We want a mobile robot with a collaborative arm on it, sold to machine builders who fit it into their own production cells. Their operators spend the day carrying trays of parts between machines and loading them by hand. The robot should carry two of their trays (400 x 340 mm, up to 50 kg each), drive to a machine and do the loading. The arm has to lift 16 kg, reach 800 mm out from its own axis, and take tools with the ISO 9409-1-50-4-M6 pattern. Customers will also want to bolt their own fixtures and sensors onto the vehicle without asking us.

It works indoors on factory floors with ramps up to 5%, at 1 m/s. With the arm parked it must stay within 1000 x 700 mm, and it should weigh no more than 160 kg empty, because it gets craned into upstairs halls. Sites charge at 24 V. Plan on an average draw of 450 W and two hours between charges. People walk all round it, so it has to notice them from every side, and one electrical fault must never keep it moving. Operators teach it on the spot, standing next to it.

We expect 300 a year. I'd like the build cost under 25,000 euros, or the machine builders will just buy a fixed robot and a trolley. We're a machinery builder with a small assembly crew. There's no tooling money for large moulds or for dies on the big metal parts, though a few small moulds are fine.

# The design

**What the vehicle has to carry**

At 143 kg empty, with two 50 kg trays and 16 kg on the arm, it rolls at 259 kg. A 5% ramp then asks for 259 × 9.81 × 0.05 = 127 N of push. In loading trays, the hardest arm case is the tool pointing down at full stretch, 958 mm from the shoulder axis. The payload gives 16 × 9.81 × 0.958 = 150 N m. About 20 kg of arm centred near 0.48 m adds 94 N m, so the shoulder must hold about 244 N m.

**Two trays and an arm within a metre**

One option is the arm in the middle with a tray on each side. Its foot is 190 mm across, which leaves (1000 − 190) / 2 = 405 mm at each end. The trays fit crosswise, but with the foot they take 2 × 340 + 190 = 870 mm of the length and put all 100 kg of parts at the height of the arm's foot.

I stack the trays instead, with decks at 400 and 873 mm, in a rack 525 mm long. A 345 mm cabinet in front holds the arm's controller and carries the arm on its roof. The price is an arm near one end, which costs stability to the front. Acetal locators leave 408 × 349 mm for each tray.

**Wheels that keep the floor**

Two driven wheels amidships turn the vehicle on the spot, and four casters carry most of the weight. A rigid drive axle would lose the floor at the foot of a ramp: between casters 626 mm apart, a 5% ramp opens a gap of about 7.8 mm under the drive wheels. Each wheel therefore sits on a sprung trailing arm, pivoted 125 mm ahead of the axle, that swings down 4.5° and so drops the wheel about 9.7 mm. At the crest the wheel must rise by the same 7.8 mm. A stop at 2.5° would allow only 5.5 mm and leave the vehicle rocking on its drive wheels, so the arm swings up 3.7°, which gives 8.1 mm.

The spring is compressed 21 mm at 5.1 N/mm. Through the 220/125 lever that gives 188 N, and the weight of arm and gearmotor brings each wheel to about 240 N. The ramp needs a friction of 127 / 480 = 0.26. It asks 63 N × 0.0625 m = 4 N m of each wheel, against a rated 12 N m.

The swing arm is milled aluminium. It is counterbored from both faces, so one part serves both sides.

**A steel floor under formed covers**

The chassis is laser-cut and bent 3 mm steel below and above a 6 mm deck, welded in a jig. It needs no tooling beyond the jig, and the battery stands low in the pan.

The shell is 890 × 580 mm. An injection mould that size is ruled out by the tooling limit, so shell and skirts are vacuum formed ABS. That asks for even walls, draft and generous radii. Only small pieces are injection moulded: corner covers, joint caps and pendant shells.

**A frame that customers can bolt to**

A welded tube frame would be stiff, but every customer fixture would mean drilling it. I use 40 × 40 mm aluminium profile with 8 mm slots, sawn to length. It takes nuts anywhere along its slots and needs no tooling, which serves the cost aim too.

The arm stands on a 12 mm roof of 7075 aluminium, bolted into the posts. When the arm leans across a diagonal of the foot, one M8 screw takes most of the overturning pull, up to 244 / 0.170 = about 1,440 N.

**Six joints from three sizes**

One joint size throughout would cut the part count. But gear, bearing and motor weigh 4.25 kg in the large size and 0.72 kg in the small. Three large wrists would add 10.6 kg at 0.84 m or more, at least 87 N m on the shoulder. So base and shoulder share the large size, the elbow is medium and the wrists are small.

Planetary gears would be cheaper, but 3 arcminutes of play is 0.8 mm at 958 mm. Strain wave gears of 100:1 avoid that play and leave the centre open for wires.

- **Shoulder:** needs 244 N m; the joint is rated 178 and peaks at 330.
- **Elbow:** needs about 104 N m; rated 87, peak 150.
- **Wrist 1:** needs about 29 N m with the tool tilted outward and the load at the tool face; rated 31, peak 54.

The motors are not the limit: the large one gives 4.2 × 100 = 420 N m without end, before gear losses.

Housings are sand cast A356, milled where gear, bearing and motor sit. Patterns suit a few hundred a year; dies would break the tooling limit. The links are turned aluminium tubes. At 244 N m the 110 × 4 mm upper tube sees only 244,000 / 34,000 = 7 MPa. Each joint plugs into the next and is held by radial screws under a rubber band. At 330 N m of torque the twelve M4 screws of a large seam carry 330 / 0.0695 / 12 = 396 N each; the same moment in bending can put twice that on one screw.

**Holding without current**

A sprung pin drops between the six spokes of a star on the motor shaft. The star slips at 5 N m, or 500 N m at the shoulder, so a running motor is not stopped dead. That is still above the joint's 330 N m peak, so what the gear sees when the pin catches at speed has to be tested. The pin may find its spoke up to 60° late. That is 0.6° at the joint, and up to 10 mm of sag at full stretch from the shoulder alone.

**Power, people and wires**

A 24 V, 60 Ah battery feeds the wheels directly and the arm through a 48 V converter. With 40 Ah, 960 Wh / 450 W = 2.1 h would hold only for a new battery that can be emptied fully. The pack has 84 lithium-ion cells of 5 Ah, each 21 × 70 mm, in two layers of 6 × 7. They take about 160 × 140 × 145 mm of a case of 250 × 170 × 180 mm, which leaves room for the protection board. The cells weigh 84 × 0.07 = 5.9 kg, the whole battery about 8.5 kg. Two 270° laser scanners in opposite corners look all round. Two contactors in series cut the wheels, and two transistors in series cut the arm, so either one of a pair can fail closed.

Arm wires run from board to board through the hollow shafts and links. The arm's cable drops through the roof inside the foot. Rubber edging protects wires where they cross sheet edges.

**Building it and opening it**

The chassis gets its wheels, battery and electronics first, then the shell, frame, controller and panels. Joints are built on the bench, then added from the foot outward, so the crew never handles a whole arm. The remaining wires, the bands and the caps follow. A door opens the cabinet, and each joint opens by its cap. The battery lies under a lid below the lower deck. Reaching it means undoing seven screws and tilting that deck out between the posts, which has to be tried on the first build.

**Check against the brief**

- **Footprint 1000 × 700 mm:** met, about 895 × 640 mm over latch knob and parked wrist.
- **Mass 160 kg:** met, 143 kg.
- **Craning:** missed, as there are no lifting eyes. Four rated eyes are needed, above the vehicle's centre of mass and tied to the chassis. The four corner posts are only clamped to the rails, so the way the pull reaches the chassis has to be worked out, and then tested in slings.
- **Trays:** met, 408 × 349 mm of room and 540 N (55 kg) on each deck. Even with all of that along its middle, the 8 mm laminate sees 540 × 410 / 4 / 5,600 = 10 MPa, and bears about 100.
- **Reach 800 mm:** met, 974 mm from the arm's axis with the tool down. The near edge of the upper tray is only about 220 mm from that axis, and the lower tray lies under the upper deck; picking from both is to be worked out pose by pose, then tested. If the arm can't get in, the lower deck must slide out.
- **16 kg:** to be tested. The joints lift it within peak torque, but shoulder and elbow exceed their rated torque at full stretch, so long holds belong closer in. With the load's centre 100 mm beyond the flange and the tool tilted outward, wrist 1 needs about 16 × 9.81 × 0.247 + 3 = 42 N m, which is over its rated 31 too. Up to their peaks the joints can lift the load at about 9.81 × (330 / 244 − 1) = 3.5 m/s² at full stretch. With the tool so tilted, wrist 1 allows 9.81 × (54 / 42 − 1) = 2.8 m/s², but the elbow then needs about 16 × 9.81 × 0.607 + 29 = 124 N m and allows only 9.81 × (150 / 124 − 1) = 2.1 m/s². The controller must stay below that there. The mean torque over a loading cycle must be worked out against the ratings, as it sets the gears' life. The force sensor behind the tool flange carries the whole load. That is 157 N at rest, so a sensor for 160 N and 10 N m would have nothing left for acceleration. Elsewhere the controller holds the load to 5 m/s², which makes 16 × (9.81 + 5) = 237 N, and 237 × 0.125 = 30 N m with the load's centre 100 mm beyond the flange. The sensor is rated 400 N and 40 N m. If two spokes 8 mm wide and 10 mm deep took all 40 N m, each would see 20,000 / 133 = 150 MPa, which 7075 aluminium bears easily as a steady load. Over 500 million cycles it bears about 160 MPa without a notch, so the fatigue life at the spokes' roots has to be worked out before 76 × 10 mm is settled.
- **16 kg at 800 mm over the front or sides with empty decks:** missed. The controller must keep the arm's moment under about 140 N m so that no caster lifts, an estimate still to be tested. The payload alone makes 126 N m there. The casters must stand further apart, inside 1000 × 700 mm and 160 kg, with low ballast if need be; both are to be worked out with the arm's own weight.
- **Tool pattern:** met, four M6 threads on a 50 mm circle, a 31.5 mm recess and a 6 mm pin hole.
- **1 m/s:** met, 1.1 m/s.
- **5% ramps:** met at the foot for travel, though the spring's share of wheel load falls to about 66 N there, so grip is to be tested. Met at the crest for travel while the casters trail alike: the wheel can rise 8.1 mm and 7.8 mm is needed. Missed there if they point apart as they turn about to reverse: 30 mm of trail each makes 686 mm, which needs 8.6 mm, so the arm must swing up further. What is met holds for casters 626 mm apart; the swing arm's travel and spring must be worked out again for their wider stance.
- **Two hours at 450 W from 24 V:** met. Worn to 80%, the battery still gives 1,440 × 0.8 / 450 = 2.6 h, or 2.3 h if it cuts off with a tenth left.
- **Charging at 24 V:** not shown. The pack's seven cells in series need 29.4 V to fill. The sites must be asked what their chargers give, and a charger to suit added if it is less.
- **Seeing people, single fault:** provided for by layout; to be tested.
- **Teaching beside it:** missed. The pendant on the side has a stop button but no enabling switch. Its 1.2 m of free lead keeps the operator within the arm's reach. It needs a three-position enabling switch on two channels, and a lead long enough to stand clear, with a hook that keeps it off the floor while the vehicle drives. The switch's place under the fingers, its cores in the lead and its inputs on the safety board have to be worked out.
- **Customer fixtures:** met by the slots, once a cover strip is pulled off. The posts close the rails' ends, so a bag of 20 nuts that swing in from the front must come with each vehicle; it isn't in the model yet.
- **Cost:** not shown to stay under 25,000 euros; parts and hours have to be priced before release. Sawn profile, formed covers, sand castings and bent sheet serve it.

**Open points**

Five things must still be added before release: the lifting eyes, the casters' wider stance with a suspension to suit, the pendant's enabling switch, its longer lead with a hook, and the bag of nuts. The model that follows has none of them yet.

design.py (build123d, millimetres) builds the pieces and their assembly, and ends with product, the parts list, where each made piece names the folder of its shop programs. Part 1 of 5:

FILE: design.py
"""Mobile manipulator: a self-navigating base, a rack and cabinet of slotted profile, and a six-axis collaborative arm for 16 kg."""

from dataclasses import dataclass, replace
from functools import cache
from math import acos, cos, degrees, radians, sin, sqrt, tan

from build123d import *


# ---- Standard parts: by thread size
PITCH = {2.5: 0.45, 3: 0.5, 4: 0.7, 5: 0.8, 6: 1, 8: 1.25}
TAP_DRILL = {2.5: 2.05, 3: 2.5, 4: 3.3, 5: 4.2, 6: 5, 8: 6.8}
CLEAR = {2.5: 2.9, 3: 3.4, 4: 4.5, 5: 5.5, 6: 6.6, 8: 9}
CAP_HEAD = {2.5: (4.5, 2), 3: (5.5, 2.5), 4: (7, 3), 5: (8.5, 4), 6: (10, 5), 8: (13, 6)}  # ISO 4762: head, key
BUTTON_HEAD = {3: (5.7, 2), 4: (7.6, 2.5), 5: (9.5, 3), 6: (10.5, 4)}  # ISO 7380
SUNK_KEY = {3: 2, 4: 2.5, 5: 3}  # ISO 10642
SUNK_HEAD = 2.24  # times the thread
NUT = {3: (5.5, 2.4), 4: (7, 3.2)}  # ISO 4032: flats, height
COUNTERBORE = {3: 6.5, 4: 8, 5: 10, 6: 11, 8: 15}
LEAD_IN, BROKEN_EDGE = 0.5, 0.45
EDGE_BREAK, THIN_EDGE_BREAK = 0.5, 0.3  # on cut edges that a hand meets

# ---- Base: x is forward. Its two sides, and its two ends, are alike but for a half turn about z; only the swing arms lie the same way round
BASE_L, BASE_W, BASE_H = 890, 580, 352
SWELL = (17, 16)  # of the shell over each scanner
SHELL_WALL, SHELL_RIM, SHELL_TOP = 3, 212, BASE_H - 1
SHELL_SIDE = ((0, SHELL_RIM), (5, 316, 11), (35, 323, 22), (47, SHELL_TOP, 8), (70, SHELL_TOP))  # inward from the rim, height, radius
SKIRT_WALL, SKIRT_DRAFT, SKIRT_EDGE, SKIRT_FOOT, ARCH, LEDGE = 3, 3, 5, 70, 150, 188
SIDE_SKIRT, SIDE_SKIRT_Y, SIDE_SKIRT_DEPTH = (-338, 374), 246, 26
END_SKIRT, END_SKIRT_X, END_SKIRT_DEPTH, END_CROWN = 178, 396, 28, 1600
SKIRT_BLOCK, SIDE_BLOCKS, END_BLOCKS = (30, 16, 43), (-220, 0, 220), (-60, 60)
SONAR_Y, SONAR_Z, SONAR_PITCH, SONAR_D = 138, 170, 25, 16
BUTTON_SEAL = (0.6, 0.5)  # thickness, free and fitted
GUIDE_T, GUIDE_TAPE_T, LED_STRIP, LED_LENGTHS = 3, 0.12, (5, 22), (600, 300)
SCANNER_AT, SCANNER_Z, SCANNER_PLUG = (390, 238), (163, 180, 210, 308), 260  # heights: foot, window, body, top
CHASSIS_T, BELLY, DECK_Z, DECK_T = 3, 50, 155, 6
DECK_TOP = DECK_Z + DECK_T
PAN_X, PAN_Y, WELL_X, WELL_Y = 392, 99, 169, 92
CORE_X, CORE_Y, CORE_CUT, CORE_TOP = 372, 222, 50, 336  # the walls round the electronics
MOUNT_X, BRIDGE_X, BRIDGE_TOP, TOP_SOCKETS = 280, 283, 325, (30, 80, 130)
HATCH = (-366, 76, 172)  # over battery, fuses and boards: from x, to x, each side
MOTOR_OPENING, CAMERA_OPENING, WIRE_HOLE = (-80, 80, -75, 75, 20), (328, 362, -40, 40, 10), 14  # in deck and walls
CAMERA, CAMERA_Z = (90, 25, 25), (100, 128)
BATTERY, BATTERY_X = (250, 170, 180), -235
WHEEL_D, WHEEL_W, TRACK, HUB_D, AXLE_D = 125, 36, 445, 105, 16
CASTER_AT, CASTER_TRAIL, CASTER_W, CASTER_HOLES = (313, 195), 30, 32, (30, 40)
SWING_Y, SWING_T, PIVOT_X, TAIL_X, PIVOT_Z, PIVOT_D = 185, 30, 125, -145, 90, 12
SWING_RANGE = (-3.7, 4.5)  # wheel up, wheel down: it keeps the floor at the crest and the foot of a ramp
CLEVIS = (30, 52, 14)  # length, width, thickness of its back
SPRING_X, SPRING_Z, SPRING_SEAT_T = -95, 86, 3
SPRING = {"wire": 3, "outer": 30, "active_coils": 8, "free_length": 84, "fitted_length": DECK_Z - SPRING_Z - 2 * SPRING_SEAT_T}  # 240 N on each drive wheel; the casters carry the rest
MOTOR_AT, MOTOR_D, MOTOR_L, GEARBOX_T = (42, 104), 70, 160, 45


@dataclass(frozen=True)
class Unit:
    """A bought box with two ears along x. sockets: on its top, each as plug, x, y"""
    name: str
    bought: str
    size: tuple
    at: tuple
    grams: float
    finish: str
    sockets: dict
    tapped: bool = False


SOCKET_SIZES = {"XT60": (17, 10), "RJ45": (16, 15), "USB": (15, 8), "Micro-Fit": (16, 9), "Mini-Fit": (24, 12), "ring": (12, 12), "SB50": (38, 18)}
MOTOR_CONTROLLER = Unit("Motor controller", "two-channel motor controller 24 V, 2 x 20 A, with brake outputs", (110, 130, 30), (155, 0), 450, "black anodised aluminium",
                        {"supply": ("XT60", 35, -50), "right": ("Mini-Fit 2x5", -40, -35), "left": ("Mini-Fit 2x5", -40, 35), "data": ("USB-B", 0, 50), "speed": ("Micro-Fit 2x2", 40, 20)})
SAFETY_CONTROLLER = Unit("Safety controller", "safety controller 24 V 5 W", (60, 130, 60), (280, 0), 400, "yellow plastic",
                         {"supply": ("Micro-Fit 2x1", -18, -25), "coils": ("Micro-Fit 2x2", 0, -55), "front": ("Micro-Fit 2x3", 18, 55), "rear": ("Micro-Fit 2x3", -18, 0),
                          "stop": ("Micro-Fit 2x4", -18, 55), "speed": ("Micro-Fit 2x2", -18, 25), "data": ("USB-B", 18, -25)})
BASE_COMPUTER = Unit("Base computer", "navigation computer 24 V 40 W", (120, 115, 50), (0, 145), 700, "dark grey paint",
                     {"supply": ("Micro-Fit 2x1", -20, -45), "board": ("USB-A", 15, -45), "motors": ("USB-A", 48, -40), "camera 1": ("USB-A", 48, -10), "camera 2": ("USB-A", 48, 20), "network": ("RJ45", -48, 25),
                      "scanners": ("USB-A", 15, -10)})
ROUTER = Unit("Router", "wireless router 24 V 6 W", (90, 80, 28), (-225, 168), 150, "white plastic", {"supply": ("Micro-Fit 2x1", 30, -28), "computer": ("RJ45", 30, 2), "top": ("RJ45", -5, 25)})
CONTACTOR = Unit("Contactor", "DC contactor 24 V 50 A, coil 2 W with diode", (50, 50, 55), (190, -150), 300, "black plastic", {"in": ("ring M6", -14, -10), "out": ("ring M6", 14, -10), "coil": ("Micro-Fit 2x1", 0, 17)})
CONTACTOR_PITCH = 100
BASE_UNITS = (MOTOR_CONTROLLER, SAFETY_CONTROLLER, BASE_COMPUTER, ROUTER, CONTACTOR, replace(CONTACTOR, at=(CONTACTOR.at[0] + CONTACTOR_PITCH, CONTACTOR.at[1] + 25)))
POWER_BOARD, POWER_BOARD_AT, PLAIN_SPACER = (160, 110), (0, -145), 7

# ---- Rack and cabinet, of 40 x 40 profile with 8 mm slots
FRAME_L, FRAME_W, PROFILE, POST_ROUND = 870, 450, 40, 38
SLOT, SLOT_LIP, SLOT_ROOM, SLOT_DEPTH = 8, 4.3, 20, 12.2
CABINET_X, RACK_TOP, ROOF_TOP, ROOF_T, SHELF_T, POST_CAP_T = 90, 865, 920, 12, 8, 3
POST_X, RAIL_Y, HALF = (FRAME_L - PROFILE) / 2, (FRAME_W - PROFILE) / 2, PROFILE / 2
MID_X, SILL, CABINET_TOP = CABINET_X + HALF, BASE_H + PROFILE, ROOF_TOP - ROOF_T
RAIL_SEAT = 13  # from a rail's face to its solid core, where bolt heads and the base's bosses bear
LONG_RAIL, CROSS_RAIL, RACK_RAIL, CABINET_RAIL = FRAME_L - 2 * PROFILE, FRAME_W - 2 * PROFILE, POST_X + MID_X - PROFILE, POST_X - MID_X - PROFILE
RACK_POST, CABINET_POST, MIDDLE_POST = RACK_TOP - POST_CAP_T - BASE_H, CABINET_TOP - BASE_H, CABINET_TOP - SILL
INNER_STRIP = 368
ROOF_HOLE = 40  # for the arm's cable
SHELF_SCREWS = ((-350, -RAIL_Y), (72, -RAIL_Y), (-350, RAIL_Y), (72, RAIL_Y), (-POST_X, 0))
LOCATOR, LOCATOR_W, LOCATOR_H, LOCATOR_X, LOCATOR_Y = 88, 20, 18, (-371, 77), -174
BAR_L, BAR_AT = 106, (-168, RAIL_Y)
PANEL_T, PANEL_SET_IN, PANEL_PLAY, BLOCK_REACH = 1.5, 1.5, 1, 13
PANEL_TOP, SIDE_SCREWS_Z, BACK_SCREWS_Z, BACK_SCREWS_Y = CABINET_TOP - PROFILE, (546, 800), (456, 790), 124
FAN, FAN_T, FAN_HOLES, FAN_Z, GUARD_T = 120, 25, 105, 472, 4
HINGE_AT, HINGES_Z, LATCH_AT = (FRAME_L / 2 + 4, RAIL_Y - HALF - 5), (470, 740), (-155, 660)  # the door
LATCH_DEPTH, LATCH_CAM_T, DOOR_STOPS_Z, DOOR_PRESS = 18.1, 2, (480, 790), 0.6
CONTROLLER, CONTROLLER_T, CONTROLLER_Y = (450, 170, 150), 2, 70
TRIM_WALL, TRIM_LIP = 1.5, 4  # the strip on the controller frame's edge
SAFETY_BOARD = (150, 100)
CONVERTER = Unit("Converter", "isolated DC-DC converter 19-72 V to 48 V, 600 W, with inrush limiter and 24 V auxiliary output", (125, 150, 60), (0, -140), 1400, "aluminium",
                 {"in": ("XT60", -40, -55), "out": ("XT60", -40, 55), "aux": ("Micro-Fit 2x1", 40, 55)}, True)
ARM_COMPUTER = Unit("Arm computer", "arm control computer 24 V 30 W", (125, 130, 45), (0, 145), 800, "aluminium",
                    {"supply": ("Micro-Fit 2x1", 45, -50), "board": ("USB-A", 10, -50), "network": ("RJ45", 45, 20), "pendant": ("Micro-Fit 2x2", -40, -50)}, True)
BREAKER = Unit("Breaker", "DC circuit breaker and isolator, two poles, 32 A", (70, 36, 60), (0, 0), 220, "white plastic", {"in": ("XT60", 22, 0), "out": ("XT60", -22, 0)}, True)
ENERGY_EATER = Unit("Energy eater", "shunt regulator 51 V with brake resistor and thermal cut-out, 30 W, 500 W peak", (100, 60, 30), (0, 0), 250, "aluminium", {"in": ("XT60", 25, 0)}, True)

# ---- Teach pendant: x across, y up from its lower edge, z out of the screen from the seam of its shells
PENDANT_AT, PENDANT_LEAN = (229, -293, 728), 5
PENDANT_OUTLINE = [(-150, 0, 17), (150, 0, 17), (150, 211, 20), (72, 231, 70), (-72, 231, 70), (-150, 211, 20)]
PENDANT_HUMP = [(-95, 7, 14), (95, 7, 14), (95, 216, 14), (66, 224, 30), (-66, 224, 30), (-95, 216, 14)]
PENDANT_FRONT, PENDANT_BACK, PENDANT_DEPTH, PENDANT_WALL, PENDANT_DRAFT = 12, 12, 40, 2.5, 2
GATE_POCKET, GATE_HEIGHT = (14, 1, 0.6), 1.8  # the pocket: along the rim, into the wall, deep
SCREEN, SCREEN_Y = (261, 163), 20
SCREEN_RIM, SCREEN_TAPE_T = 5, 1
STOP_BUTTON_AT, POWER_BUTTON_AT = (-18, 205), (29, 205)
PENDANT_SCREWS, PENDANT_STUDS, LEAD_Z = ((-126, 9), (126, 9), (-126, 197), (126, 197)), ((-50, 170), (50, 170)), -24.5
PENDANT_LEAD, GLAND_AT = 8, (335, 770)

# ---- Arm: distances between its axes, and its pose
ARM_X, ARM_Y = 275, -55
SHOULDER_HEIGHT, UPPER_ARM, FOREARM = 180.7, 478.4, 360
UPPER_ARM_PLANE, FOREARM_PLANE, WRIST_PLANE = 176, 39.3, 174.15  # sideways from the base axis
WRIST_LENGTH, TOOL_LENGTH = 119.85, 116.55
POSE = (-80, -0.8, 111.5, 18.5, -90, 50)
JOINT_RANGE = 360
ELBOW_RANGE = 160  # each way from straight: its module turns as far as the others, but wrist 1 would meet the shoulder
RATIO, PAYLOAD = 100, 16


@dataclass(frozen=True)
class Shaft:
    """What sits on a rotor shaft"""
    name: str
    bearing: str
    seat: float
    race: float  # the bearing's outside
    width: float
    seal: tuple  # outside, width
    bore: float
    nose: float  # in the wave generator
    middle: float  # in the rotor
    tail: float  # in the brake star, and threaded for its nut
    tube: tuple  # cable tube: bore, outside
    v_ring: tuple  # on the cable tube: outside, free width
    star: float  # across the spokes
    clutch: tuple  # disc spring on the star: outside, thickness, free and fitted height
    board: float
    board_posts: float  # radius
    screw: float  # of the rear flange
    lines: int  # on the motor's encoder ring


HEAVY = Shaft("Heavy", "6806", 30, 42, 7, (37, 4), 22, 27, 33, 27, (17, 20), (28, 7.5), 42, (35, 1, 1.7, 1.2), 90, 40, 4, 1000)
LIGHT = Shaft("Light", "6803", 17, 26, 5, (23, 3), 13, 15.5, 19.5, 15, (10, 12), (18, 5.5), 27, (20.5, 0.6, 1, 0.7), 64, 28, 3, 600)


@dataclass(frozen=True)
class Size:
    """A size of joint. Its axis is z, with the cap above and the output below; the side port looks along x."""
    name: str
    d: float
    wall: float
    blend: float  # between drum and port
    end: float  # from the port's axis down to the output end
    port: float  # from the joint's axis out to the port's shoulder
    band: float
    spigot: float
    seam: tuple  # radial screws: count, thread, length
    rim: tuple  # under the cap: height on the axis, slope
    cap: tuple  # height, edge radius
    cap_screws: tuple  # count, radius
    gear: int  # strain wave size; this and all below
    gear_d: float
    gear_length: float
    teeth_d: float
    spline: tuple  # circular spline: outside, width
    race: float  # crossed rollers
    gear_screws: tuple  # thread, outer radius and length, inner radius and length
    motor: tuple  # stator, rotor, stack, end winding
    motor_torque: float  # without end; twice that for seconds
    shaft: Shaft
    ratings: tuple  # N m rated and peak, degrees a second
    grams: tuple  # flexspline, circular spline, wave generator, outer ring, inner ring, stator, rotor

    outside = property(lambda j: j.d / 2 + DRUM_OVER)
    inside = property(lambda j: j.outside - j.wall)
    lip = property(lambda j: j.d - 2 * BAND_T)
    gear_face = property(lambda j: GEAR_SET_BACK - j.end)
    gear_seat = property(lambda j: j.gear_face + j.gear_length)
    floor = property(lambda j: j.gear_seat + j.shaft.seal[1] + 1 + j.shaft.width)
    stack = property(lambda j: j.floor + WINDING_AIR + j.motor[3])
    rear = property(lambda j: j.stack + j.motor[2] + j.motor[3] + WINDING_AIR)
    cup = property(lambda j: j.motor[0] / 2 + j.wall)
    cup_top = property(lambda j: j.rear + PILOT)
    lug = property(lambda j: j.motor[0] / 2 + j.shaft.screw + 1)
    deck = property(lambda j: j.rear + j.shaft.width + 2.5)
    star = property(lambda j: j.deck + PIN_HEIGHT - STAR_T / 2)
    board = property(lambda j: j.deck + BOARD_SPACER)
    tail_end = property(lambda j: j.star + STAR_T + TAIL_THREAD)


LARGE = Size("Large", 151, 5, 8, 86.5, 76.5, 13, 139, (12, 4, 10), (56, 17), (91, 10), (6, 68),
             32, 142, 42, 80, (110, 17), 116, (5, 66, 35, 50, 35), (94, 60, 38, 7), 4.2, HEAVY, (178, 330, 120), (230, 540, 390, 760, 730, 1080, 520))
MEDIUM = Size("Medium", 116, 4.5, 7, 62.7, 61, 13, 104, (8, 4, 10), (43, 17), (69, 9), (4, 51.5),
              25, 110, 34, 63, (85, 14), 90, (4, 51, 30, 37.5, 30), (76, 48, 18, 6), 1.4, HEAVY, (87, 150, 180), (130, 250, 170, 360, 340, 380, 130))
SMALL = Size("Small", 90, 4, 7, 56, 52.85, 11, 79, (8, 3, 8), (29.5, 22), (58, 8), (3, 38.5),
             17, 80, 26.5, 43, (60, 10), 64, (3, 36.5, 22, 27, 25), (50, 30, 14, 4.5), 0.45, LIGHT, (31, 54, 180), (65, 95, 55, 155, 170, 135, 42))
LONG = replace(SMALL, port=WRIST_PLANE - FOREARM_PLANE - SMALL.end - SMALL.band)  # wrist 2 has a longer port
DRUM_OVER = 0.25  # the drum stands this far over the nominal size, the port as far under it
BAND_T, BAND_STRETCH, SEAM_GAP, SLIDE_RING_T = 2, 0.01, 1, 0.8
SEAM_SINK = 0.3  # of the radial screws' heads under the band
SPIGOT_PLAY, GLUE_GAP, BEARING_GRIP, SEAL_GRIP = 0.05, 0.06, 0.01, 0.2  # on the diameter; bearing seats are k5 and M7, seals to DIN 3760
SPLINE_PLAY = 0.02  # of the circular spline in the output bearing, on the diameter
GEAR_SET_BACK, HAT_T, WINDING_AIR, PILOT, SPRING_GAP = 2, 3, 1.5, 3, 0.6
STAR_T, STAR_SPOKES, PIN_HEIGHT, PIN_D, PIN_STROKE = 2, 6, 3.5, 3, 3
SOLENOID = (17, 11, 10)  # length, width, height
BOARD_SPACER, BOARD_T, ENCODER_AIR, ENCODER_T = 13, 1.6, 2.2, 2.2
READ_HEAD_T, READ_GAP = 1.6, 2  # of the motor's optical encoder
TAIL_PITCH, TAIL_AIR = 0.5, ENCODER_AIR + ENCODER_T + 0.5
TAIL_THREAD, CODE_WHEEL_T = BOARD_SPACER - TAIL_AIR - PIN_HEIGHT - STAR_T / 2, TAIL_AIR - READ_HEAD_T - READ_GAP
HAT_SCREWS, OUTPUT_SCREWS, DISH_FLOOR = 12, 16, 10
SPACER_STUD, SPACER_THREAD = 4.5, 5.5
LEAD_ANGLE, BRAKE_ANGLE, LUG_ANGLES, POST_ANGLES = -20, 120, (30, 150, 270), (65, 215, 295)
LEAD_SLOT = 10  # in the motor cup
CAP_WALL, CAP_DRAFT, CAP_BEAD, CAP_BOSS, CAP_RECESS = 2, 1.5, (1.2, 2.5), (9, 17), (6.6, 7)
CAP_SCREWS = (16, 20, 30)  # lengths
CAP_RISE = 0.07  # of the top toward the port
GASKET_T, GASKET_FITTED = 1, 0.85
UPPER_TUBE, FORE_TUBE = (110, 4), (86, 3.5)  # outside
ELBOW_RADII = (MEDIUM.d / 2 - DRUM_OVER, MEDIUM.spigot / 2 - 2)  # outside
FOOT_D, FOOT_RIM, FOOT_CONE, FOOT_CIRCLE, FOOT_PINS = 190, 18, 72, 170, 158
FOOT_HOLLOW, FOOT_WEB, FOOT_POCKET = 136, 8, (166, 13)
FOOT_HEIGHT = SHOULDER_HEIGHT - LARGE.end - LARGE.band
ARM_CABLE = 12.1
TOOL_FACE, TOOL_CIRCLE, TOOL_RECESS, TOOL_RECESS_DEPTH, TOOL_PIN, TOOL_STEP = 63, 50, 31.5, 6, 6, 7  # ISO 9409-1-50-4-M6
TOOL_FLOOR, SENSOR, TOOL_BOARD, TOOL_SPACER = 13, (76, 10), 54, 7
TOOL_DEPTH = TOOL_LENGTH - SMALL.end - SMALL.band  # from the seam's shoulder to the tool face
SENSOR_Z = TOOL_STEP + TOOL_FLOOR - TOOL_DEPTH
TOOL_SOCKET_Z, SENSOR_OUTLET = -9, 20

# ---- Wiring: the nets on each kind of plug, from pin 1
HEAVY_BUS, LIGHT_BUS = ("+48V", "GND", "BUS_A", "BUS_B", "GND", "+48V"), ("+48V", "GND", "BUS_A", "BUS_B")
ARM_PINS = ("+48V", "+48V", "BUS_A", "GND", "GND", "BUS_B")
TOOL_PINS, SENSOR_PINS = ("AI0", "AI1", "DI1", "DI0", "+24V", "DO1", "DO0", "GND"), ("+3V3", "GND", "SCK", "MISO", "MOSI", "CS")
SUPPLY_PINS, LIGHT_PINS, STOP_LOOPS = ("+24V", "GND"), ("+24V", "RED", "GREEN", "BLUE"), ("STOP_A1", "STOP_A2", "STOP_B1", "STOP_B2")
PENDANT_PINS, STOP_PINS = (*SUPPLY_PINS, *STOP_LOOPS, "BUTTON", "GND"), (*STOP_LOOPS, "SAFE_A", "SAFE_B", "GND", "GND")
TIE_MOUNT = (19, 5)  # across, high
# Free lengths of each harness, from hold to hold
FREE_LENGTHS = {
    "Battery": [115, 165, 265, 120], "Charger": [130, 60, 190], "Top feed": [405], "Drive supply": [110, 105, 135, 185], "Contactor link": [56], "Right motor": [245],
    "Left motor": [320], "Base computer supply": [80, 285], "Router supply": [240, 125, 160], "Safety supply": [115, 75, 150], "Contactor coils": [155, 95],
    "Wheel speed": [120], "Base stop": [90], "Board link": [415], "Motor link": [220], "Scanner link": [265, 200], "Base network": [215], "Network feed": [285, 340], "Camera 1": [260, 75, 240],
    "Camera 2": [265, 75, 240], "Front scanner": [160], "Rear scanner": [145, 415, 295], "Right light": [130], "Left light": [70, 85, 335],
    "Left range sensor": [355, 150, 120], "Rear light": [110, 150, 175], "Right range sensor": [120, 150, 115], "Front light": [150, 150, 155],
    "Base button": [150, 150, 130], "Top supply": [345], "Converter supply": [390], "Arm supply": [140, 255], "Auxiliary supply": [120], "Arm computer supply": [115],
    "Controller link": [165], "Top stop": [310], "Top network": [115, 200, 190], "Fan": [240, 250], "Pendant lead": [70, 1190, 320, 130, 85, 95, 170, 175],
    "Base motor": [55], "Base brake": [45], "Shoulder motor": [55], "Shoulder brake": [45], "Elbow motor": [49], "Elbow brake": [45], "Wrist 1 motor": [70],
    "Wrist 1 brake": [40], "Wrist 2 motor": [70], "Wrist 2 brake": [40], "Wrist 3 motor": [70], "Wrist 3 brake": [40], "Shoulder bus": [250], "Upper arm bus": [440],
    "Forearm bus": [275, 385], "Wrist 1 bus": [215], "Wrist 2 bus": [210], "Tool bus": [155], "Tool socket": [21], "Force sensor": [28], "Arm cable": [495, 28, 180],
}


# ======== Features that many pieces share

STAND = (Align.CENTER, Align.CENTER, Align.MIN)
UP, DOWN = (0, 0, 1), (0, 0, -1)


def polar(radius, angle, z=0):
    return (radius * cos(radians(angle)), radius * sin(radians(angle)), z)


def at(frame, *point):
    return [round(v, 3) for v in (frame * Pos(*point or (0, 0, 0))).position]


def way(frame, *direction):
    return [round(v, 6) for v in (frame * Pos(*direction or UP)).position - frame.position]


def spaced(count, first=0):
    return [first + 360 * k / count for k in range(count)]


def corners(points, closed=True):
    """For each point (x, y) or (x, y, radius): the point itself, or the start, middle and end of the arc that rounds it."""
    out = []
    for k, p in enumerate(points):
        here = Vector(p[0], p[1])
        if len(p) < 3 or not p[2] or not closed and k in (0, len(points) - 1):
            out.append((here,))
            continue
        a, b = ((Vector(*q[:2]) - here).normalized() for q in (points[k - 1], points[(k + 1) % len(points)]))
        half = acos(a.dot(b)) / 2
        out.append((here + a * p[2] / tan(half), here + (a + b).normalized() * (p[2] / sin(half) - p[2]), here + b * p[2] / tan(half)))
    return out


def outline(points, plane=Plane.XY):
    """A sketch through points, rounded where a point has a radius."""
    turns = corners(points)
    with BuildSketch(plane) as sketch:
        with BuildLine():
            for before, turn in zip(turns[-1:] + turns, turns):
                if (turn[0] - before[-1]).length > 1e-6:
                    Line(before[-1], turn[0])
                if len(turn) == 3:
                    ThreePointArc(*turn)
        make_face()
    return sketch.sketch


def inset(points, by):
    """The anticlockwise outline moved inward, its radii changed to suit."""
    out = []
    for k, p in enumerate(points):
        here = Vector(p[0], p[1])
        a, b = (here - Vector(*points[k - 1][:2])).normalized(), (Vector(*points[(k + 1) % len(points)][:2]) - here).normalized()
        moved = here + Vector(-a.Y - b.Y, a.X + b.X) * (by / (1 + a.dot(b)))
        out.append((moved.X, moved.Y, p[2] - by * (1 if a.cross(b).Z > 0 else -1) if len(p) > 2 and p[2] else 0))
    return out


def oblong(x0, x1, y0, y1, radius=0):
    return [(x0, y0, radius), (x1, y0, radius), (x1, y1, radius), (x0, y1, radius)]


def revolved(profile, mode=Mode.ADD, at=Location()):
    """Revolves a profile of (radius, z) about z."""
    revolve(outline(profile, Plane(at * Plane.XZ.location)), Axis.Z.located(at), mode=mode)


def prism(points, start, end, plane=Plane.XY, mode=Mode.ADD):
    extrude(outline(points, plane.offset(start)), end - start, dir=plane.z_dir, mode=mode)


def drafted(points, start, end, angle, plane=Plane.XY, mode=Mode.ADD):
    """A prism that narrows from start to end by the draft angle."""
    loft([outline(points, plane.offset(start)), outline(inset(points, abs(end - start) * tan(radians(angle))), plane.offset(end))], ruled=True, mode=mode)


def block(x0, x1, y0, y1, z0, z1, radius=0, mode=Mode.ADD):
    prism(oblong(x0, x1, y0, y1, radius), z0, z1, mode=mode)


def ring_profile(bore, outside, z0, z1, edge=0):
    return [(bore / 2, z0, bore and edge), (outside / 2, z0, edge), (outside / 2, z1, edge), (bore / 2, z1, bore and edge)]


def ring(bore, outside, z0, z1, mode=Mode.ADD, at=Location()):
    revolved(ring_profile(bore, outside, z0, z1), mode, at)


def turned(profile, holes=()):
    with BuildPart() as piece:
        revolved(profile)
        drilled(holes)
    return piece.part


def plate(points, z0, z1, holes=(), plane=Plane.XY):
    with BuildPart() as piece:
        prism(points, z0, z1, plane)
        drilled(holes)
    return piece.part


def edges_broken(blank, axis=Axis.Z, width=EDGE_BREAK, holes=()):
    """The blank with its outline chamfered on the two faces across the axis."""
    with BuildPart() as piece:
        add(blank)
        faces = piece.faces().filter_by(axis).sort_by(axis)
        chamfer(faces[0].outer_wire().edges() + faces[-1].outer_wire().edges(), width)
        drilled(holes)
    return piece.part


@dataclass(frozen=True)
class Drilling:
    """A hole from a point on a face. tap: length of thread, d being its size; sink: countersink across; seat: counterbore across and deep; fine: a fine pitch."""
    at: tuple
    along: tuple
    d: float
    depth: float
    tap: float = 0
    sink: float = 0
    seat: tuple = ()
    ream: bool = False
    blind: bool = False
    fine: float = 0

    pitch = property(lambda h: h.fine or PITCH[h.d])


def tapped(at, along, size, length, **more):
    """A blind thread, drilled three pitches deeper."""
    return Drilling(at, along, size, length + 3 * PITCH[size], tap=length, blind=True, **more)


def tapped_through(at, along, size, length):
    return Drilling(at, along, size, length, tap=length)


@cache
def drill_shape(d, depth, tap, sink, seat, blind):
    core = TAP_DRILL[d] / 2 if tap and blind else d / 2
    top = seat[0] if seat else d
    mouth = ([(sink / 2, 0), (top / 2, (sink - top) / 2)] if sink else [(top / 2, 0)]) + ([(top / 2, seat[1]), (d / 2, seat[1])] if seat else [])
    return turned([(0, 0), *mouth, *([(d / 2, tap), (core, tap)] if tap and blind else []), (core, depth), (0, depth + blind * core * tan(radians(31)))])


def drilled(holes):
    if holes:
        add([Plane(h.at, z_dir=h.along).location * drill_shape(h.d, h.depth, h.tap, h.sink, h.seat, h.blind) for h in holes], mode=Mode.SUBTRACT)


def threads(holes):
    """The tapped holes of a bought unit."""
    return [{"male": False, "d": h.d, "pitch": h.pitch, "from": list(h.at), "to": list(Vector(h.at) + Vector(h.along) * h.tap)} for h in holes if h.tap]


def axial_thread(male, d, pitch, z0, z1):
    return {"male": male, "d": d, "pitch": pitch, "from": [0, 0, z0], "to": [0, 0, z1]}


@dataclass(frozen=True)
class Fold:
    """A sheet whose bends are parallel: the line of one face in the plane, the metal lying left of it, bent to an inside radius of one thickness."""
    line: tuple
    t: float
    plane: Plane

    def section(self):
        points = [Vector(*p) for p in self.line]
        ways = [(b - a).normalized() for a, b in zip(points, points[1:])]
        face, back = [], []
        for p, a, b in zip(points, ways[:1] + ways, ways + ways[-1:]):
            q, turn = p + Vector(-a.Y - b.Y, a.X + b.X) * (self.t / (1 + a.dot(b))), a.cross(b).Z
            radii = (0, 0) if abs(turn) < 1e-6 else (2 * self.t, self.t) if turn > 0 else (self.t, 2 * self.t)
            face.append((p.X, p.Y, radii[0]))
            back.append((q.X, q.Y, radii[1]))
        return face + back[::-1]


def folded(fold, start, end):
    prism(fold.section(), start, end, fold.plane)


# ======== Standard parts


def hexagon(flats, z0, z1, mode=Mode.ADD):
    prism([polar(flats / sqrt(3), a)[:2] for a in spaced(6)], z0, z1, mode=mode)


def screw_shape(d, length, head, key):
    top, tip = head[-1][1], min(0.12 * d, 0.6)
    with BuildPart() as screw:
        revolved([(0, -length), (d / 2 - tip, -length), (d / 2, tip - length), *head, (0, top)])
        hexagon(key, top - 0.35 * d, top, Mode.SUBTRACT)
    return screw.part


def make_cap_screw(d, length):
    head, key = CAP_HEAD[d]
    return screw_shape(d, length, [(d / 2, 0), (head / 2, 0), (head / 2, 0.9 * d), (0.45 * head, d)], key)


def make_button_screw(d, length):
    head, key = BUTTON_HEAD[d]
    return screw_shape(d, length, [(d / 2, 0), (head / 2, 0), (head / 2, 0.1 * d), (0.4 * head, 0.38 * d, 0.6 * d), (0.23 * head, 0.55 * d)], key)


def make_countersunk_screw(d, length):
    return screw_shape(d, length, [(d / 2, (1 - SUNK_HEAD) * d / 2), (SUNK_HEAD * d / 2, 0)], SUNK_KEY[d])


def make_tapping_screw(d, length):
    with BuildPart() as screw:
        revolved([(0, -length), (0.1 * d, -length), (d / 2, 0.8 * d - length), (d / 2, 0), (0.95 * d, 0), (0.95 * d, 0.48 * d), (0.62 * d, 0.83 * d), (0, 0.83 * d)])
        hexagon(0.7 * d, 0.4 * d, 0.83 * d, Mode.SUBTRACT)
    return screw.part


def make_spacer(d, length):
    with BuildPart() as spacer:
        hexagon(5, 0, length)
        ring(0, d, -SPACER_STUD, 0)
        ring(0, d, length - SPACER_THREAD, length, Mode.SUBTRACT)
    return spacer.part


def nut_shape(thread, flats, height):
    with BuildPart() as nut:
        hexagon(flats, 0, height)
        ring(0, thread, 0, height, Mode.SUBTRACT)
    return nut.part


# ======== Base: covers

HALF_TURNS = (Location(), Rot(0, 0, 180))
SIDE_FRAME = Plane((0, -SIDE_SKIRT_Y, 0), (1, 0, 0), (0, -1, 0)).location
END_FRAME = Plane((-END_SKIRT_X, 0, 0), (0, -1, 0), (-1, 0, 0)).location


def shell_section(inward, z, under):
    """The shell's plan at one height. The swell over the scanners fades out across the shoulder."""
    x, y = BASE_L / 2 - SWELL[0] - inward, BASE_W / 2 - SWELL[1] - inward
    dx, dy = (s * (1 - inward / 62) for s in SWELL)
    half = [(-x - dx, -y - dy, 55 - inward / 6), (-330 + inward / 2, -y - dy, 150), (-230, -y, 150), (x, -y, 50 - inward / 8), (x, 100, 100), (x + dx, 205 - inward, 100)]
    return outline(inset(half + [(-a, -b, r) for a, b, r in half], under), Plane.XY.offset(z)).wire()


@cache
def shell_skin(under):
    """The solid within the shell's outside, or so far under it."""
    outer = corners(SHELL_SIDE, False)
    inner = corners(inset([(70, SHELL_RIM - 9), *SHELL_SIDE[::-1]], under)[:0:-1], False)
    inner[0] = (outer[0][0] + Vector(under, 0),)
    rows = [[shell_section(p.X, q.Y, q.X - p.X) for p, q in zip(a, b)] for a, b in zip(outer[:-1], inner)]
    belts = [Solid.make_loft(wires) for before, row in zip(rows, rows[1:]) for wires in ([before[-1], row[0]], row)]
    sides = [face for belt in belts for face in belt.faces() if face.bounding_box().size.Z > 0.1]
    return Solid(Shell([Face(rows[0][0]), *sides, Face(rows[-1][-1])])).fix()


def mount_points():
    return [(x, y) for x in (-MOUNT_X, MOUNT_X) for y in (-RAIL_Y, RAIL_Y)]


def shell_opening():
    return oblong(BRIDGE_X - 28, BRIDGE_X + 28, TOP_SOCKETS[0] - 28, TOP_SOCKETS[-1] + 28, 12)


def hatch_opening():
    return oblong(HATCH[0], HATCH[1], -HATCH[2], HATCH[2], 25)


def shell_holes():
    return [Drilling((x, y, SHELL_TOP), DOWN, 18, SHELL_WALL + 1) for x, y in mount_points()]


def make_base_shell():
    with BuildPart() as piece:
        add(shell_skin(0))
        add(shell_skin(SHELL_WALL), mode=Mode.SUBTRACT)
        for opening in (shell_opening(), hatch_opening()):
            prism(opening, SHELL_TOP - 5, SHELL_TOP + 1, mode=Mode.SUBTRACT)
        drilled(shell_holes())
    return piece.part


def make_service_lid():
    """It lies between the rack's rails, under the lower deck, and has a finger hole"""
    y = RAIL_Y - HALF - 1.5
    return plate(oblong(HALF - POST_X + 1.5, CABINET_X - 1.5, -y, y, 6), 0, SHELL_WALL, [Drilling((HATCH[1] - 30, 0, 0), UP, 25, SHELL_WALL)])


def skirt_outline(x0, x1, foot, arch):
    return [(-foot, SKIRT_FOOT, 10), (foot, SKIRT_FOOT, 10), (arch, ARCH, 42), (x1, ARCH, 7), (x1, LEDGE, 7), (x0, LEDGE, 7), (x0, ARCH, 7), (-arch, ARCH, 42)]


SIDE_OUTLINE, END_OUTLINE = skirt_outline(*SIDE_SKIRT, 174, 192), skirt_outline(-END_SKIRT, END_SKIRT, 92, 104)


def side_skirt_skin(under):
    with BuildPart() as skin:
        drafted(inset(SIDE_OUTLINE, under), 0, SIDE_SKIRT_DEPTH - under, SKIRT_DRAFT)
        fillet(skin.faces().sort_by(Axis.Z)[-1].edges(), SKIRT_EDGE - under)
    return skin.part


def make_side_skirt():
    with BuildPart() as piece:
        add(side_skirt_skin(0))
        add(side_skirt_skin(SKIRT_WALL), mode=Mode.SUBTRACT)
    return piece.part


@cache
def end_skirt_skin(under):
    with BuildPart() as skin:
        drafted(inset(END_OUTLINE, under), 0, END_SKIRT_DEPTH + 2, SKIRT_DRAFT)
        with Locations((0, 0, END_SKIRT_DEPTH - END_CROWN)):
            Cylinder(END_CROWN - under, 4 * LEDGE, rotation=(90, 0, 0), mode=Mode.INTERSECT)
        fillet(skin.faces().sort_by(Axis.Z)[-1].edges(), SKIRT_EDGE - under)
    return skin.part


def on_crown(x, height):
    """A place on the end skirt's face, z pointing out."""
    return Pos(0, height, END_SKIRT_DEPTH - END_CROWN) * Rot(0, degrees(x / END_CROWN), 0) * Pos(0, 0, END_CROWN)


def crown_hole(frame, x, d):
    return Drilling(tuple(at(frame, x, 0, 0)), tuple(way(frame, *DOWN)), d, SKIRT_WALL + 1)


def rear_skirt_holes():
    return [crown_hole(on_crown(x, SONAR_Z), side * SONAR_PITCH / 2, SONAR_D + 0.5) for x in (-SONAR_Y, SONAR_Y) for side in (-1, 1)]


def front_skirt_holes():
    return [crown_hole(on_crown(-SONAR_Y, SONAR_Z), 0, 16.5)]


def camera_window():
    return oblong(-CAMERA[0] / 2 - 2, CAMERA[0] / 2 + 2, CAMERA_Z[0] - 14, CAMERA_Z[1] + 14, 10)


def end_skirt(holes, window=None):
    with BuildPart() as piece:
        add(end_skirt_skin(0))
        add(end_skirt_skin(SKIRT_WALL), mode=Mode.SUBTRACT)
        drilled(holes)
        if window:
            prism(window, 0, END_SKIRT_DEPTH + 1, mode=Mode.SUBTRACT)
    return piece.part


def make_rear_skirt():
    return end_skirt(rear_skirt_holes())


def make_front_skirt():
    return end_skirt(front_skirt_holes(), camera_window())


def skirt_block_holes():
    return [Drilling((0, SKIRT_BLOCK[1], 9 - SKIRT_BLOCK[2]), (0, -1, 0), 7, SKIRT_BLOCK[1])]


def make_skirt_block():
    return plate(oblong(-SKIRT_BLOCK[0] / 2, SKIRT_BLOCK[0] / 2, 0, SKIRT_BLOCK[1]), -SKIRT_BLOCK[2], 0, skirt_block_holes())


def block_frames(side):
    return [SIDE_FRAME * Pos(x, DECK_TOP, SIDE_SKIRT_DEPTH - SKIRT_WALL) for x in SIDE_BLOCKS] if side else [END_FRAME * on_crown(x, DECK_TOP) * Pos(0, 0, -SKIRT_WALL - 0.07) for x in END_BLOCKS]


def key_holes(side):
    """Over the skirt's screws"""
    return [Drilling((*at(frame, *skirt_block_holes()[0].at)[:2], 0), UP, 6, GUIDE_T) for frame in block_frames(side)]


def make_side_light_guide():
    (x0, x1), outer, inner = SIDE_SKIRT, 2 - SIDE_SKIRT_Y - SIDE_SKIRT_DEPTH, -CORE_Y - LED_STRIP[0]
    return plate([(x0 + 1, outer, 1), (x1 - 1, outer, 1), (x1 - 42, inner, 2), (x0 + 38, inner, 2)], 0, GUIDE_T, key_holes(True))


def make_end_light_guide():
    crown, inner, y = 2 - END_SKIRT_X - END_SKIRT_DEPTH, -CORE_X - LED_STRIP[0], END_SKIRT - 4
    with BuildPart() as piece:
        with BuildSketch():
            with BuildLine():
                edge = ThreePointArc((crown + y * y / 2 / END_CROWN, y), (crown, 0), (crown + y * y / 2 / END_CROWN, -y))
                Polyline(edge @ 1, (inner, 24 - y), (inner, y - 24), edge @ 0)
            make_face()
        extrude(amount=GUIDE_T, dir=UP)
        drilled(key_holes(False))
    return piece.part


def led_strip(length):
    return plate(oblong(-length / 2, length / 2, -LED_STRIP[0], 0), 0, LED_STRIP[1])


def make_side_light_strip():
    return led_strip(LED_LENGTHS[0])


def make_end_light_strip():
    return led_strip(LED_LENGTHS[1])


CORNER_OUTLINE = [(SIDE_SKIRT[1] + 2, -SIDE_SKIRT_Y - SIDE_SKIRT_DEPTH, 2), (423, -SIDE_SKIRT_Y - SIDE_SKIRT_DEPTH, 44), (423, -END_SKIRT - 2, 2), (SIDE_SKIRT[1] + 2, -END_SKIRT - 2, 2)]
CORNER_BOSSES, CORNER_WALL = ((386, -234), (396, -196)), 2.5


def corner_skin(under):
    """The corner cover's outside, running on past its two open sides."""
    (x0, y0, _), (x1, _, r), (_, y1, _), _ = CORNER_OUTLINE
    with BuildPart() as skin:
        drafted(inset([(x0 - 30, y0, 8), (x1, y0, r), (x1, y1 + 30, 8), (x0 - 30, y1 + 30, 8)], under), ARCH, LEDGE + 2 - under, SKIRT_DRAFT)
        fillet(skin.faces().sort_by(Axis.Z)[-1].edges(), SKIRT_EDGE - under)
    return skin.part


def corner_limits():
    (x0, y0, _), (x1, _, _), (_, y1, _), _ = CORNER_OUTLINE
    with BuildPart() as limits:
        drafted(oblong(x0, x1 + 9, y0 - 9, y1), ARCH, LEDGE + 3, SKIRT_DRAFT)
    return limits.part


def make_corner_cover():
    (x, y), _ = CORNER_BOSSES
    with BuildPart() as ribs:  # they lead a knock into the screws
        for rib in [oblong(x - 0.8, x + 0.8, y - 45, y - 2.5)] + [oblong(a + 2.5, a + 45, b - 0.8, b + 0.8) for a, b in CORNER_BOSSES]:
            drafted(rib, LEDGE - 0.4, DECK_TOP, 0.6)
        add(corner_skin(CORNER_WALL / 2), mode=Mode.INTERSECT)
    with BuildPart() as piece:
        add(corner_skin(0))
        add(corner_skin(CORNER_WALL), mode=Mode.SUBTRACT)
        add(corner_limits(), mode=Mode.INTERSECT)
        add(ribs.part)
        for x, y in CORNER_BOSSES:
            revolved([(1.5, DECK_TOP), (3.2, DECK_TOP), (3.5, LEDGE - 0.4), (0, LEDGE - 0.4), (0, LEDGE - 1), (1.25, LEDGE - 1)], at=Pos(x, y))
    return piece.part


# ======== Base: welded chassis

PAN = Fold(((-PAN_X, DECK_Z), (-PAN_X, BELLY), (PAN_X, BELLY), (PAN_X, DECK_Z)), CHASSIS_T, Plane.XZ)
WELL = Fold(((WELL_X, 240), (WELL_X, WELL_Y), (PAN_X - 2 * CHASSIS_T, WELL_Y)), CHASSIS_T, Plane.XY)
SIDE_WALL = Fold(((44 - CORE_Y, CORE_TOP), (-CORE_Y, CORE_TOP), (-CORE_Y, DECK_TOP)), CHASSIS_T, Plane.YZ)
END_WALL = Fold(((CORE_X - CORE_CUT + 1, 1 - CORE_Y), (CORE_X, CORE_CUT - CORE_Y), (CORE_X, CORE_Y - CORE_CUT), (CORE_X - CORE_CUT + 1, CORE_Y - 1)), CHASSIS_T, Plane.XY)
BRIDGE = Fold(((33, -25), (33, 0), (-33, 0), (-33, -25)), CHASSIS_T, Plane.XZ)
STRAP_TOP, STRAP_Y, PAD_T = BELLY + CHASSIS_T + BATTERY[2] + 4 - DECK_TOP, BATTERY[1] / 2 + 2, 6
STRAP = Fold(((-STRAP_Y - 30, 0), (-STRAP_Y, 0), (-STRAP_Y, STRAP_TOP), (STRAP_Y, STRAP_TOP), (STRAP_Y, 0), (STRAP_Y + 30, 0)), 2, Plane.YZ)
WELL_HALF = (DECK_Z - BELLY - CHASSIS_T) / 2
WELL_PORT = Plane((WELL_X + CHASSIS_T, 130, 0), z_dir=(1, 0, 0)).location
SCANNER_FRAME = Pos(*SCANNER_AT) * Rot(0, 0, 45)
SCANNER_BACK = (sum(SCANNER_AT) - CORE_X - CORE_Y + CORE_CUT) / sqrt(2)


def bent(fold, start, end, holes=()):
    with BuildPart() as piece:
        folded(fold, start, end)
        drilled(holes)
    return piece.part


def pan_holes():
    return [Drilling((PAN_X - CHASSIS_T, y, z), (1, 0, 0), d, CHASSIS_T) for y, d in ((-22.5, CLEAR[3]), (22.5, CLEAR[3]), (0, 18)) for z in CAMERA_Z]


def pan_blank():
    return bent(PAN, -PAN_Y, PAN_Y, pan_holes())


def make_belly_pan():
    return edges_broken(pan_blank(), Axis.Y)


def make_wheel_well():
    return bent(WELL, -WELL_HALF, WELL_HALF, [Drilling(tuple(at(WELL_PORT)), (-1, 0, 0), 22.5, CHASSIS_T)])


def make_side_wall():
    half = CORE_X - CORE_CUT - 1.2
    with BuildPart() as piece:
        folded(SIDE_WALL, -half, half)
        for x in (-150, 0, 150):
            prism(oblong(x - 55, x + 55, 232, 302, 15), CORE_Y - CHASSIS_T, CORE_Y, Plane.XZ, Mode.SUBTRACT)
        drilled([Drilling((-100, -CORE_Y, SONAR_Z + 4), (0, 1, 0), WIRE_HOLE, CHASSIS_T)] + [Drilling((x, -RAIL_Y, CORE_TOP), DOWN, 9, CHASSIS_T) for x in (-MOUNT_X, MOUNT_X)])
    return piece.part


def scanner_wall_holes():
    return [Drilling(tuple(at(SCANNER_FRAME, -SCANNER_BACK - CHASSIS_T, 0, z)), tuple(way(SCANNER_FRAME, 1, 0, 0)), d, CHASSIS_T) for z, d in ((SCANNER_PLUG - 35, CLEAR[5]), (SCANNER_PLUG + 35, CLEAR[5]), (SCANNER_PLUG, 22))]


def make_end_wall():
    through = [replace(h, at=tuple(Vector(h.at) - Vector(h.along)), depth=CHASSIS_T + 2) for h in scanner_wall_holes()]
    return bent(END_WALL, DECK_TOP, CORE_TOP - 8, through + [Drilling((CORE_X, y, SONAR_Z + 4), (-1, 0, 0), WIRE_HOLE, CHASSIS_T) for y in (-SONAR_Y, -100, 100, SONAR_Y)])


def make_socket_bridge():
    return bent(BRIDGE, CHASSIS_T - CORE_Y, CORE_Y - CHASSIS_T, [Drilling((0, y, 0), DOWN, 22.5, CHASSIS_T) for y in TOP_SOCKETS])


def mount_boss_profile():
    shoulder, top = SHELL_TOP - SHELL_WALL - CORE_TOP, BASE_H + RAIL_SEAT - CORE_TOP
    return [(0, 0), (10.5, 0), (10.5, shoulder), (8, shoulder), (8, top - LEAD_IN), (8 - LEAD_IN, top), (0, top)]


def mount_boss_holes():
    return [tapped((0, 0, BASE_H + RAIL_SEAT - CORE_TOP), DOWN, 8, 19)]


def make_mount_boss():
    return turned(mount_boss_profile(), mount_boss_holes())


def strap_holes():
    return [Drilling((0, side * (STRAP_Y + 19), STRAP.t), DOWN, CLEAR[5], STRAP.t) for side in (-1, 1)]


def make_battery_strap():
    return bent(STRAP, -20, 20, strap_holes())


def make_battery_pad():
    return plate(oblong(-20, 20, -75, 75, 3), -PAD_T, 0)


def caster_points():
    return [(sx * CASTER_AT[0], sy * CASTER_AT[1]) for sx in (-1, 1) for sy in (-1, 1)]


def deck_threads():
    spots = [(x + h.at[0], y + h.at[1], 6) for x, y in caster_points() for h in caster_plate_holes()]
    spots += [(u.at[0] + h.at[0], u.at[1], 4) for u in BASE_UNITS for h in ear_holes(u)]
    spots += [(BATTERY_X, h.at[1], 5) for h in strap_holes()]
    spots += [(POWER_BOARD_AT[0] + h.at[0], POWER_BOARD_AT[1] + h.at[1], 3) for h in board_holes(POWER_BOARD)]
    spots += [(*at(turn * frame, *skirt_block_holes()[0].at)[:2], 5) for turn in HALF_TURNS for frame in block_frames(True) + block_frames(False)]
    return [tapped_through((x, y, DECK_T), DOWN, d, DECK_T) for x, y, d in spots]


def clevis_screw_holes(arm_y):
    return [Drilling((x, arm_y + y, DECK_T), DOWN, CLEAR[6], DECK_T) for x in (PIVOT_X, TAIL_X) for y in (-9, 9)]


def corner_screw_holes():
    return [Drilling((x, y, 0), UP, 4.5, DECK_T) for x, y in CORNER_BOSSES]


def deck_outline():
    half = [(-394, -170, 5), (-356, -208, 5), (-356, -243, 5), (404, -243, 12), (404, -186, 3), (394, -182, 3)]
    return half + quarter_turns(half, 2)


def deck_blank():
    with BuildPart() as piece:
        prism(deck_outline(), 0, DECK_T)
        block(BATTERY_X - BATTERY[0] / 2 - 1, BATTERY_X + BATTERY[0] / 2 + 1, -BATTERY[1] / 2 - 1, BATTERY[1] / 2 + 1, 0, DECK_T, 5, Mode.SUBTRACT)
        for opening in (MOTOR_OPENING, CAMERA_OPENING):
            prism(oblong(*opening), 0, DECK_T, mode=Mode.SUBTRACT)
        for arm_y in (-SWING_Y, SWING_Y):
            drilled(clevis_screw_holes(arm_y) + [Drilling((SPRING_X, arm_y, 0), UP, 8.3, DECK_T)])
        drilled(corner_screw_holes() + [replace(h, at=(-h.at[0], -h.at[1], h.at[2])) for h in corner_screw_holes()])
    return piece.part


def make_chassis_deck():
    return edges_broken(deck_blank(), holes=deck_threads())


def edge_trim(opening):
    edge = oblong(*opening)
    with BuildPart() as piece:
        prism(inset(edge, -3), -1.5, DECK_T + 1.5)
        prism(inset(edge, -4), 0, DECK_T, mode=Mode.SUBTRACT)
        prism(edge, 0, DECK_T)
        prism(inset(edge, 1.5), -2, DECK_T + 2, mode=Mode.SUBTRACT)
    return piece.part


def make_large_edge_trim():
    return edge_trim(MOTOR_OPENING)


def make_small_edge_trim():
    return edge_trim(CAMERA_OPENING)


def make_wall_grommet():
    r = WIRE_HOLE / 2
    return turned([(r - 2, -CHASSIS_T - 1.2), (r + 2, -CHASSIS_T - 1.2), (r + 2, -CHASSIS_T), (r, -CHASSIS_T), (r, 0), (r + 2, 0), (r + 2, 1.2), (r - 2, 1.2)])


# ======== Base: wheels. The sprung drive is drawn in the plane of its arm, z pointing outward

SWING_FRAME = Plane((0, -SWING_Y, 0), (1, 0, 0), (0, -1, 0)).location
HUB_Z = TRACK / 2 - WHEEL_W / 2 - SWING_Y
STOP_TRAVEL = [(PIVOT_X - TAIL_X) * sin(radians(end)) for end in SWING_RANGE]


def swing_arm_outline():
    return [(-30, 32, 12), (30, 32, 12), (50, PIVOT_Z - 30, 20), (PIVOT_X + 16, PIVOT_Z - 14, 13), (PIVOT_X + 16, PIVOT_Z + 16, 13), (-35, 104, 20), (-70, SPRING_Z, 12), (TAIL_X + 21, SPRING_Z, 10),
            (TAIL_X + 14, 122, 10), (TAIL_X - 14, 122, 10), (TAIL_X - 14, 58, 14), (-50, 58, 20)]


def stop_slot():
    return oblong(TAIL_X - 6.5, TAIL_X + 7.5, PIVOT_Z + STOP_TRAVEL[0] - PIVOT_D / 2, PIVOT_Z + STOP_TRAVEL[1] + PIVOT_D / 2, 5.5)


def swing_arm_holes():
    top = SWING_T / 2
    return ([Drilling((x, WHEEL_D / 2 + y, top), DOWN, CLEAR[6], SWING_T, seat=(COUNTERBORE[6], 10)) for x in (-18, 18) for y in (-18, 18)]
            + [Drilling((PIVOT_X, PIVOT_Z, top), DOWN, 16, SWING_T, ream=True), Drilling((0, WHEEL_D / 2, top), DOWN, 25, SWING_T, ream=True), Drilling((SPRING_X, SPRING_Z, 0), (0, -1, 0), 8.2, 7, blind=True)])


def swing_arm_back_holes():
    """The gearmotor's screws have a counterbore in each face, so that one arm serves both sides."""
    return [replace(h, at=(*h.at[:2], -h.at[2]), along=UP, depth=h.seat[1] + 1) for h in swing_arm_holes()[:4]]

def make_swing_arm():
    with BuildPart() as piece:
        prism(swing_arm_outline(), -SWING_T / 2, SWING_T / 2)
        prism(stop_slot(), -SWING_T / 2, SWING_T / 2, mode=Mode.SUBTRACT)
        drilled(swing_arm_holes())
        drilled(swing_arm_back_holes())
    return piece.part


def make_pivot_bush():
    return turned(ring_profile(PIVOT_D, 16.04, -SWING_T / 2, SWING_T / 2))  # s7, in an H7 bore


CLEVIS_GAP, CLEVIS_TOP, CLEVIS_FOOT = SWING_T + 0.5, DECK_Z - PIVOT_Z, -14


def clevis_holes():
    return [tapped_through((0, CLEVIS_TOP, z), (0, -1, 0), 6, CLEVIS[2]) for z in (-9, 9)] + [Drilling((0, 0, CLEVIS[1] / 2), DOWN, PIVOT_D, CLEVIS[1], ream=True)]


def make_clevis():
    length, width, back = CLEVIS
    with BuildPart() as piece:
        block(-length / 2, length / 2, CLEVIS_FOOT, CLEVIS_TOP, -width / 2, width / 2)
        block(-length, length, CLEVIS_FOOT, CLEVIS_TOP - back, -CLEVIS_GAP / 2, CLEVIS_GAP / 2, mode=Mode.SUBTRACT)
        drilled(clevis_holes())
    return piece.part


CLIP_GROOVE = (9, -CLEVIS[1] - 1.35, -CLEVIS[1] - 0.2)  # DIN 6799: diameter, from, to


def clevis_pin_profile():
    r, end = PIVOT_D / 2 - 0.02, -CLEVIS[1] - 4.5
    return [(0, end), (r - LEAD_IN, end), (r, end + LEAD_IN), (r, 0), (8, 0), (8, 2.5), (7.5, 3), (0, 3)]


def make_clevis_pin():
    with BuildPart() as piece:
        revolved(clevis_pin_profile())
        ring(CLIP_GROOVE[0], 20, *CLIP_GROOVE[1:], Mode.SUBTRACT)
    return piece.part


def make_pin_clip():
    with BuildPart() as piece:
        ring(9, 18.5, 0, 1.1)
        prism([(0, -3.8), (4, -3.8), (10, -4.2), (10, 4.2), (4, 3.8), (0, 3.8)], 0, 1.1, mode=Mode.SUBTRACT)
    return piece.part


def spring_seat_profile():
    peg = SPRING["outer"] / 2 - SPRING["wire"] - 0.5
    return [(0, -5), (3.5, -5), (4, -4.5), (4, 0), (SPRING["outer"] / 2, 0), (SPRING["outer"] / 2, SPRING_SEAT_T), (peg, SPRING_SEAT_T), (peg, 7), (peg - 2, 9), (0, 9)]


def make_spring_seat():
    return turned(spring_seat_profile())


def make_wheel_spring():
    return turned(ring_profile(SPRING["outer"] - 2 * SPRING["wire"], SPRING["outer"], 0, SPRING["fitted_length"]))


def gearmotor_holes():
    return [tapped((*h.at[:2], -SWING_T / 2), DOWN, 6, 13) for h in swing_arm_holes()[:4]]


def make_wheel_gearmotor():
    face, back, axle = -SWING_T / 2, -SWING_T / 2 - GEARBOX_T, Pos(0, WHEEL_D / 2)
    with BuildPart() as piece:
        prism([(-30, 32.5, 22), (34, 32.5, 22), (MOTOR_AT[0] + 37, 80, 36), (MOTOR_AT[0] + 37, MOTOR_AT[1] + 37, 36), (22, MOTOR_AT[1] + 37, 36), (-30, 92, 22)], back, face)
        revolved([(0, back - MOTOR_L), (MOTOR_D / 2 - 3, back - MOTOR_L, 4), (MOTOR_D / 2 - 3, back - MOTOR_L + 45), (MOTOR_D / 2, back - MOTOR_L + 45), (MOTOR_D / 2, back), (0, back)], at=Pos(*MOTOR_AT))
        ring(0, 24.95, face, face + 5, at=axle)
        ring(0, 20.06, face - 30, face + 5, Mode.SUBTRACT, axle)
        drilled(gearmotor_holes())
    return piece.part


def axle_holes():
    return [tapped((0, 0, HUB_Z + 27.5), DOWN, 6, 16)]


def make_gearmotor_shaft():
    with BuildPart() as piece:
        revolved([(0, -SWING_T / 2 - 30), (10, -SWING_T / 2 - 30), (10, HUB_Z), (AXLE_D / 2 - 0.01, HUB_Z), (AXLE_D / 2 - 0.01, HUB_Z + 27.5), (0, HUB_Z + 27.5)])
        block(5, 10, -2.48, 2.48, HUB_Z + 2, HUB_Z + 25)  # DIN 6885 key, 5 x 5
        drilled(axle_holes())
    return piece.part


KEYWAY = (5.07, 10.3)  # DIN 6885: width, 5 D10, and its floor from the axis


def wheel_hub_profile():
    r, bore = HUB_D / 2, AXLE_D / 2
    return [(bore + LEAD_IN, 0), (r, 0), (r, WHEEL_W), (r - 4, WHEEL_W), (r - 8, 28), (bore, 28), (bore, LEAD_IN)]


def make_wheel_hub():
    with BuildPart() as piece:
        revolved(wheel_hub_profile())
        block(0, KEYWAY[1], -KEYWAY[0] / 2, KEYWAY[0] / 2, 0, WHEEL_W, mode=Mode.SUBTRACT)
    return piece.part


def tyre(bore, width, edge, groove=()):
    return turned([(bore / 2, -width / 2), (WHEEL_D / 2, -width / 2, edge), (WHEEL_D / 2, width / 2, edge), (bore / 2, width / 2), *groove])


def make_drive_tyre():
    return tyre(HUB_D, WHEEL_W, 4)


def make_axle_washer():
    return turned(ring_profile(6.4, 24, 0, 2))


def caster_plate_holes():
    return [Drilling((sx * CASTER_HOLES[0], sy * CASTER_HOLES[1], DECK_Z - 4), UP, 7, 4) for sx in (-1, 1) for sy in (-1, 1)]


def make_caster_plate():
    x, y = (v + 8 for v in CASTER_HOLES)
    with BuildPart() as piece:
        block(-x, x, -y, y, DECK_Z - 4, DECK_Z, 8)
        revolved([(0, 131), (10, 131), (10, 143), (31, 143), (31, DECK_Z - 4), (0, DECK_Z - 4)])
        drilled(caster_plate_holes())
    return piece.part


def make_caster_fork():
    axle, half = WHEEL_D / 2, CASTER_W / 2 + 2
    with BuildPart() as piece:
        ring(20.06, 66, 131, 143)
        for y in (-half - 6, half):
            prism([(-CASTER_TRAIL - 52, axle - 30, 29), (-CASTER_TRAIL + 22, axle - 30, 29), (22, 100, 40), (22, 132), (-22, 132), (-24, 118, 20)], y, y + 6, Plane.XZ)
        ring(0, 12, -half, half, at=Pos(-CASTER_TRAIL, 0, axle) * Rot(90, 0, 0))
    return piece.part


CASTER_RIM = WHEEL_D / 2 - 6
CASTER_RIB = [(CASTER_RIM, 5), (CASTER_RIM + 2.5, 6), (CASTER_RIM + 2.5, -6), (CASTER_RIM, -5)]  # keys the tread
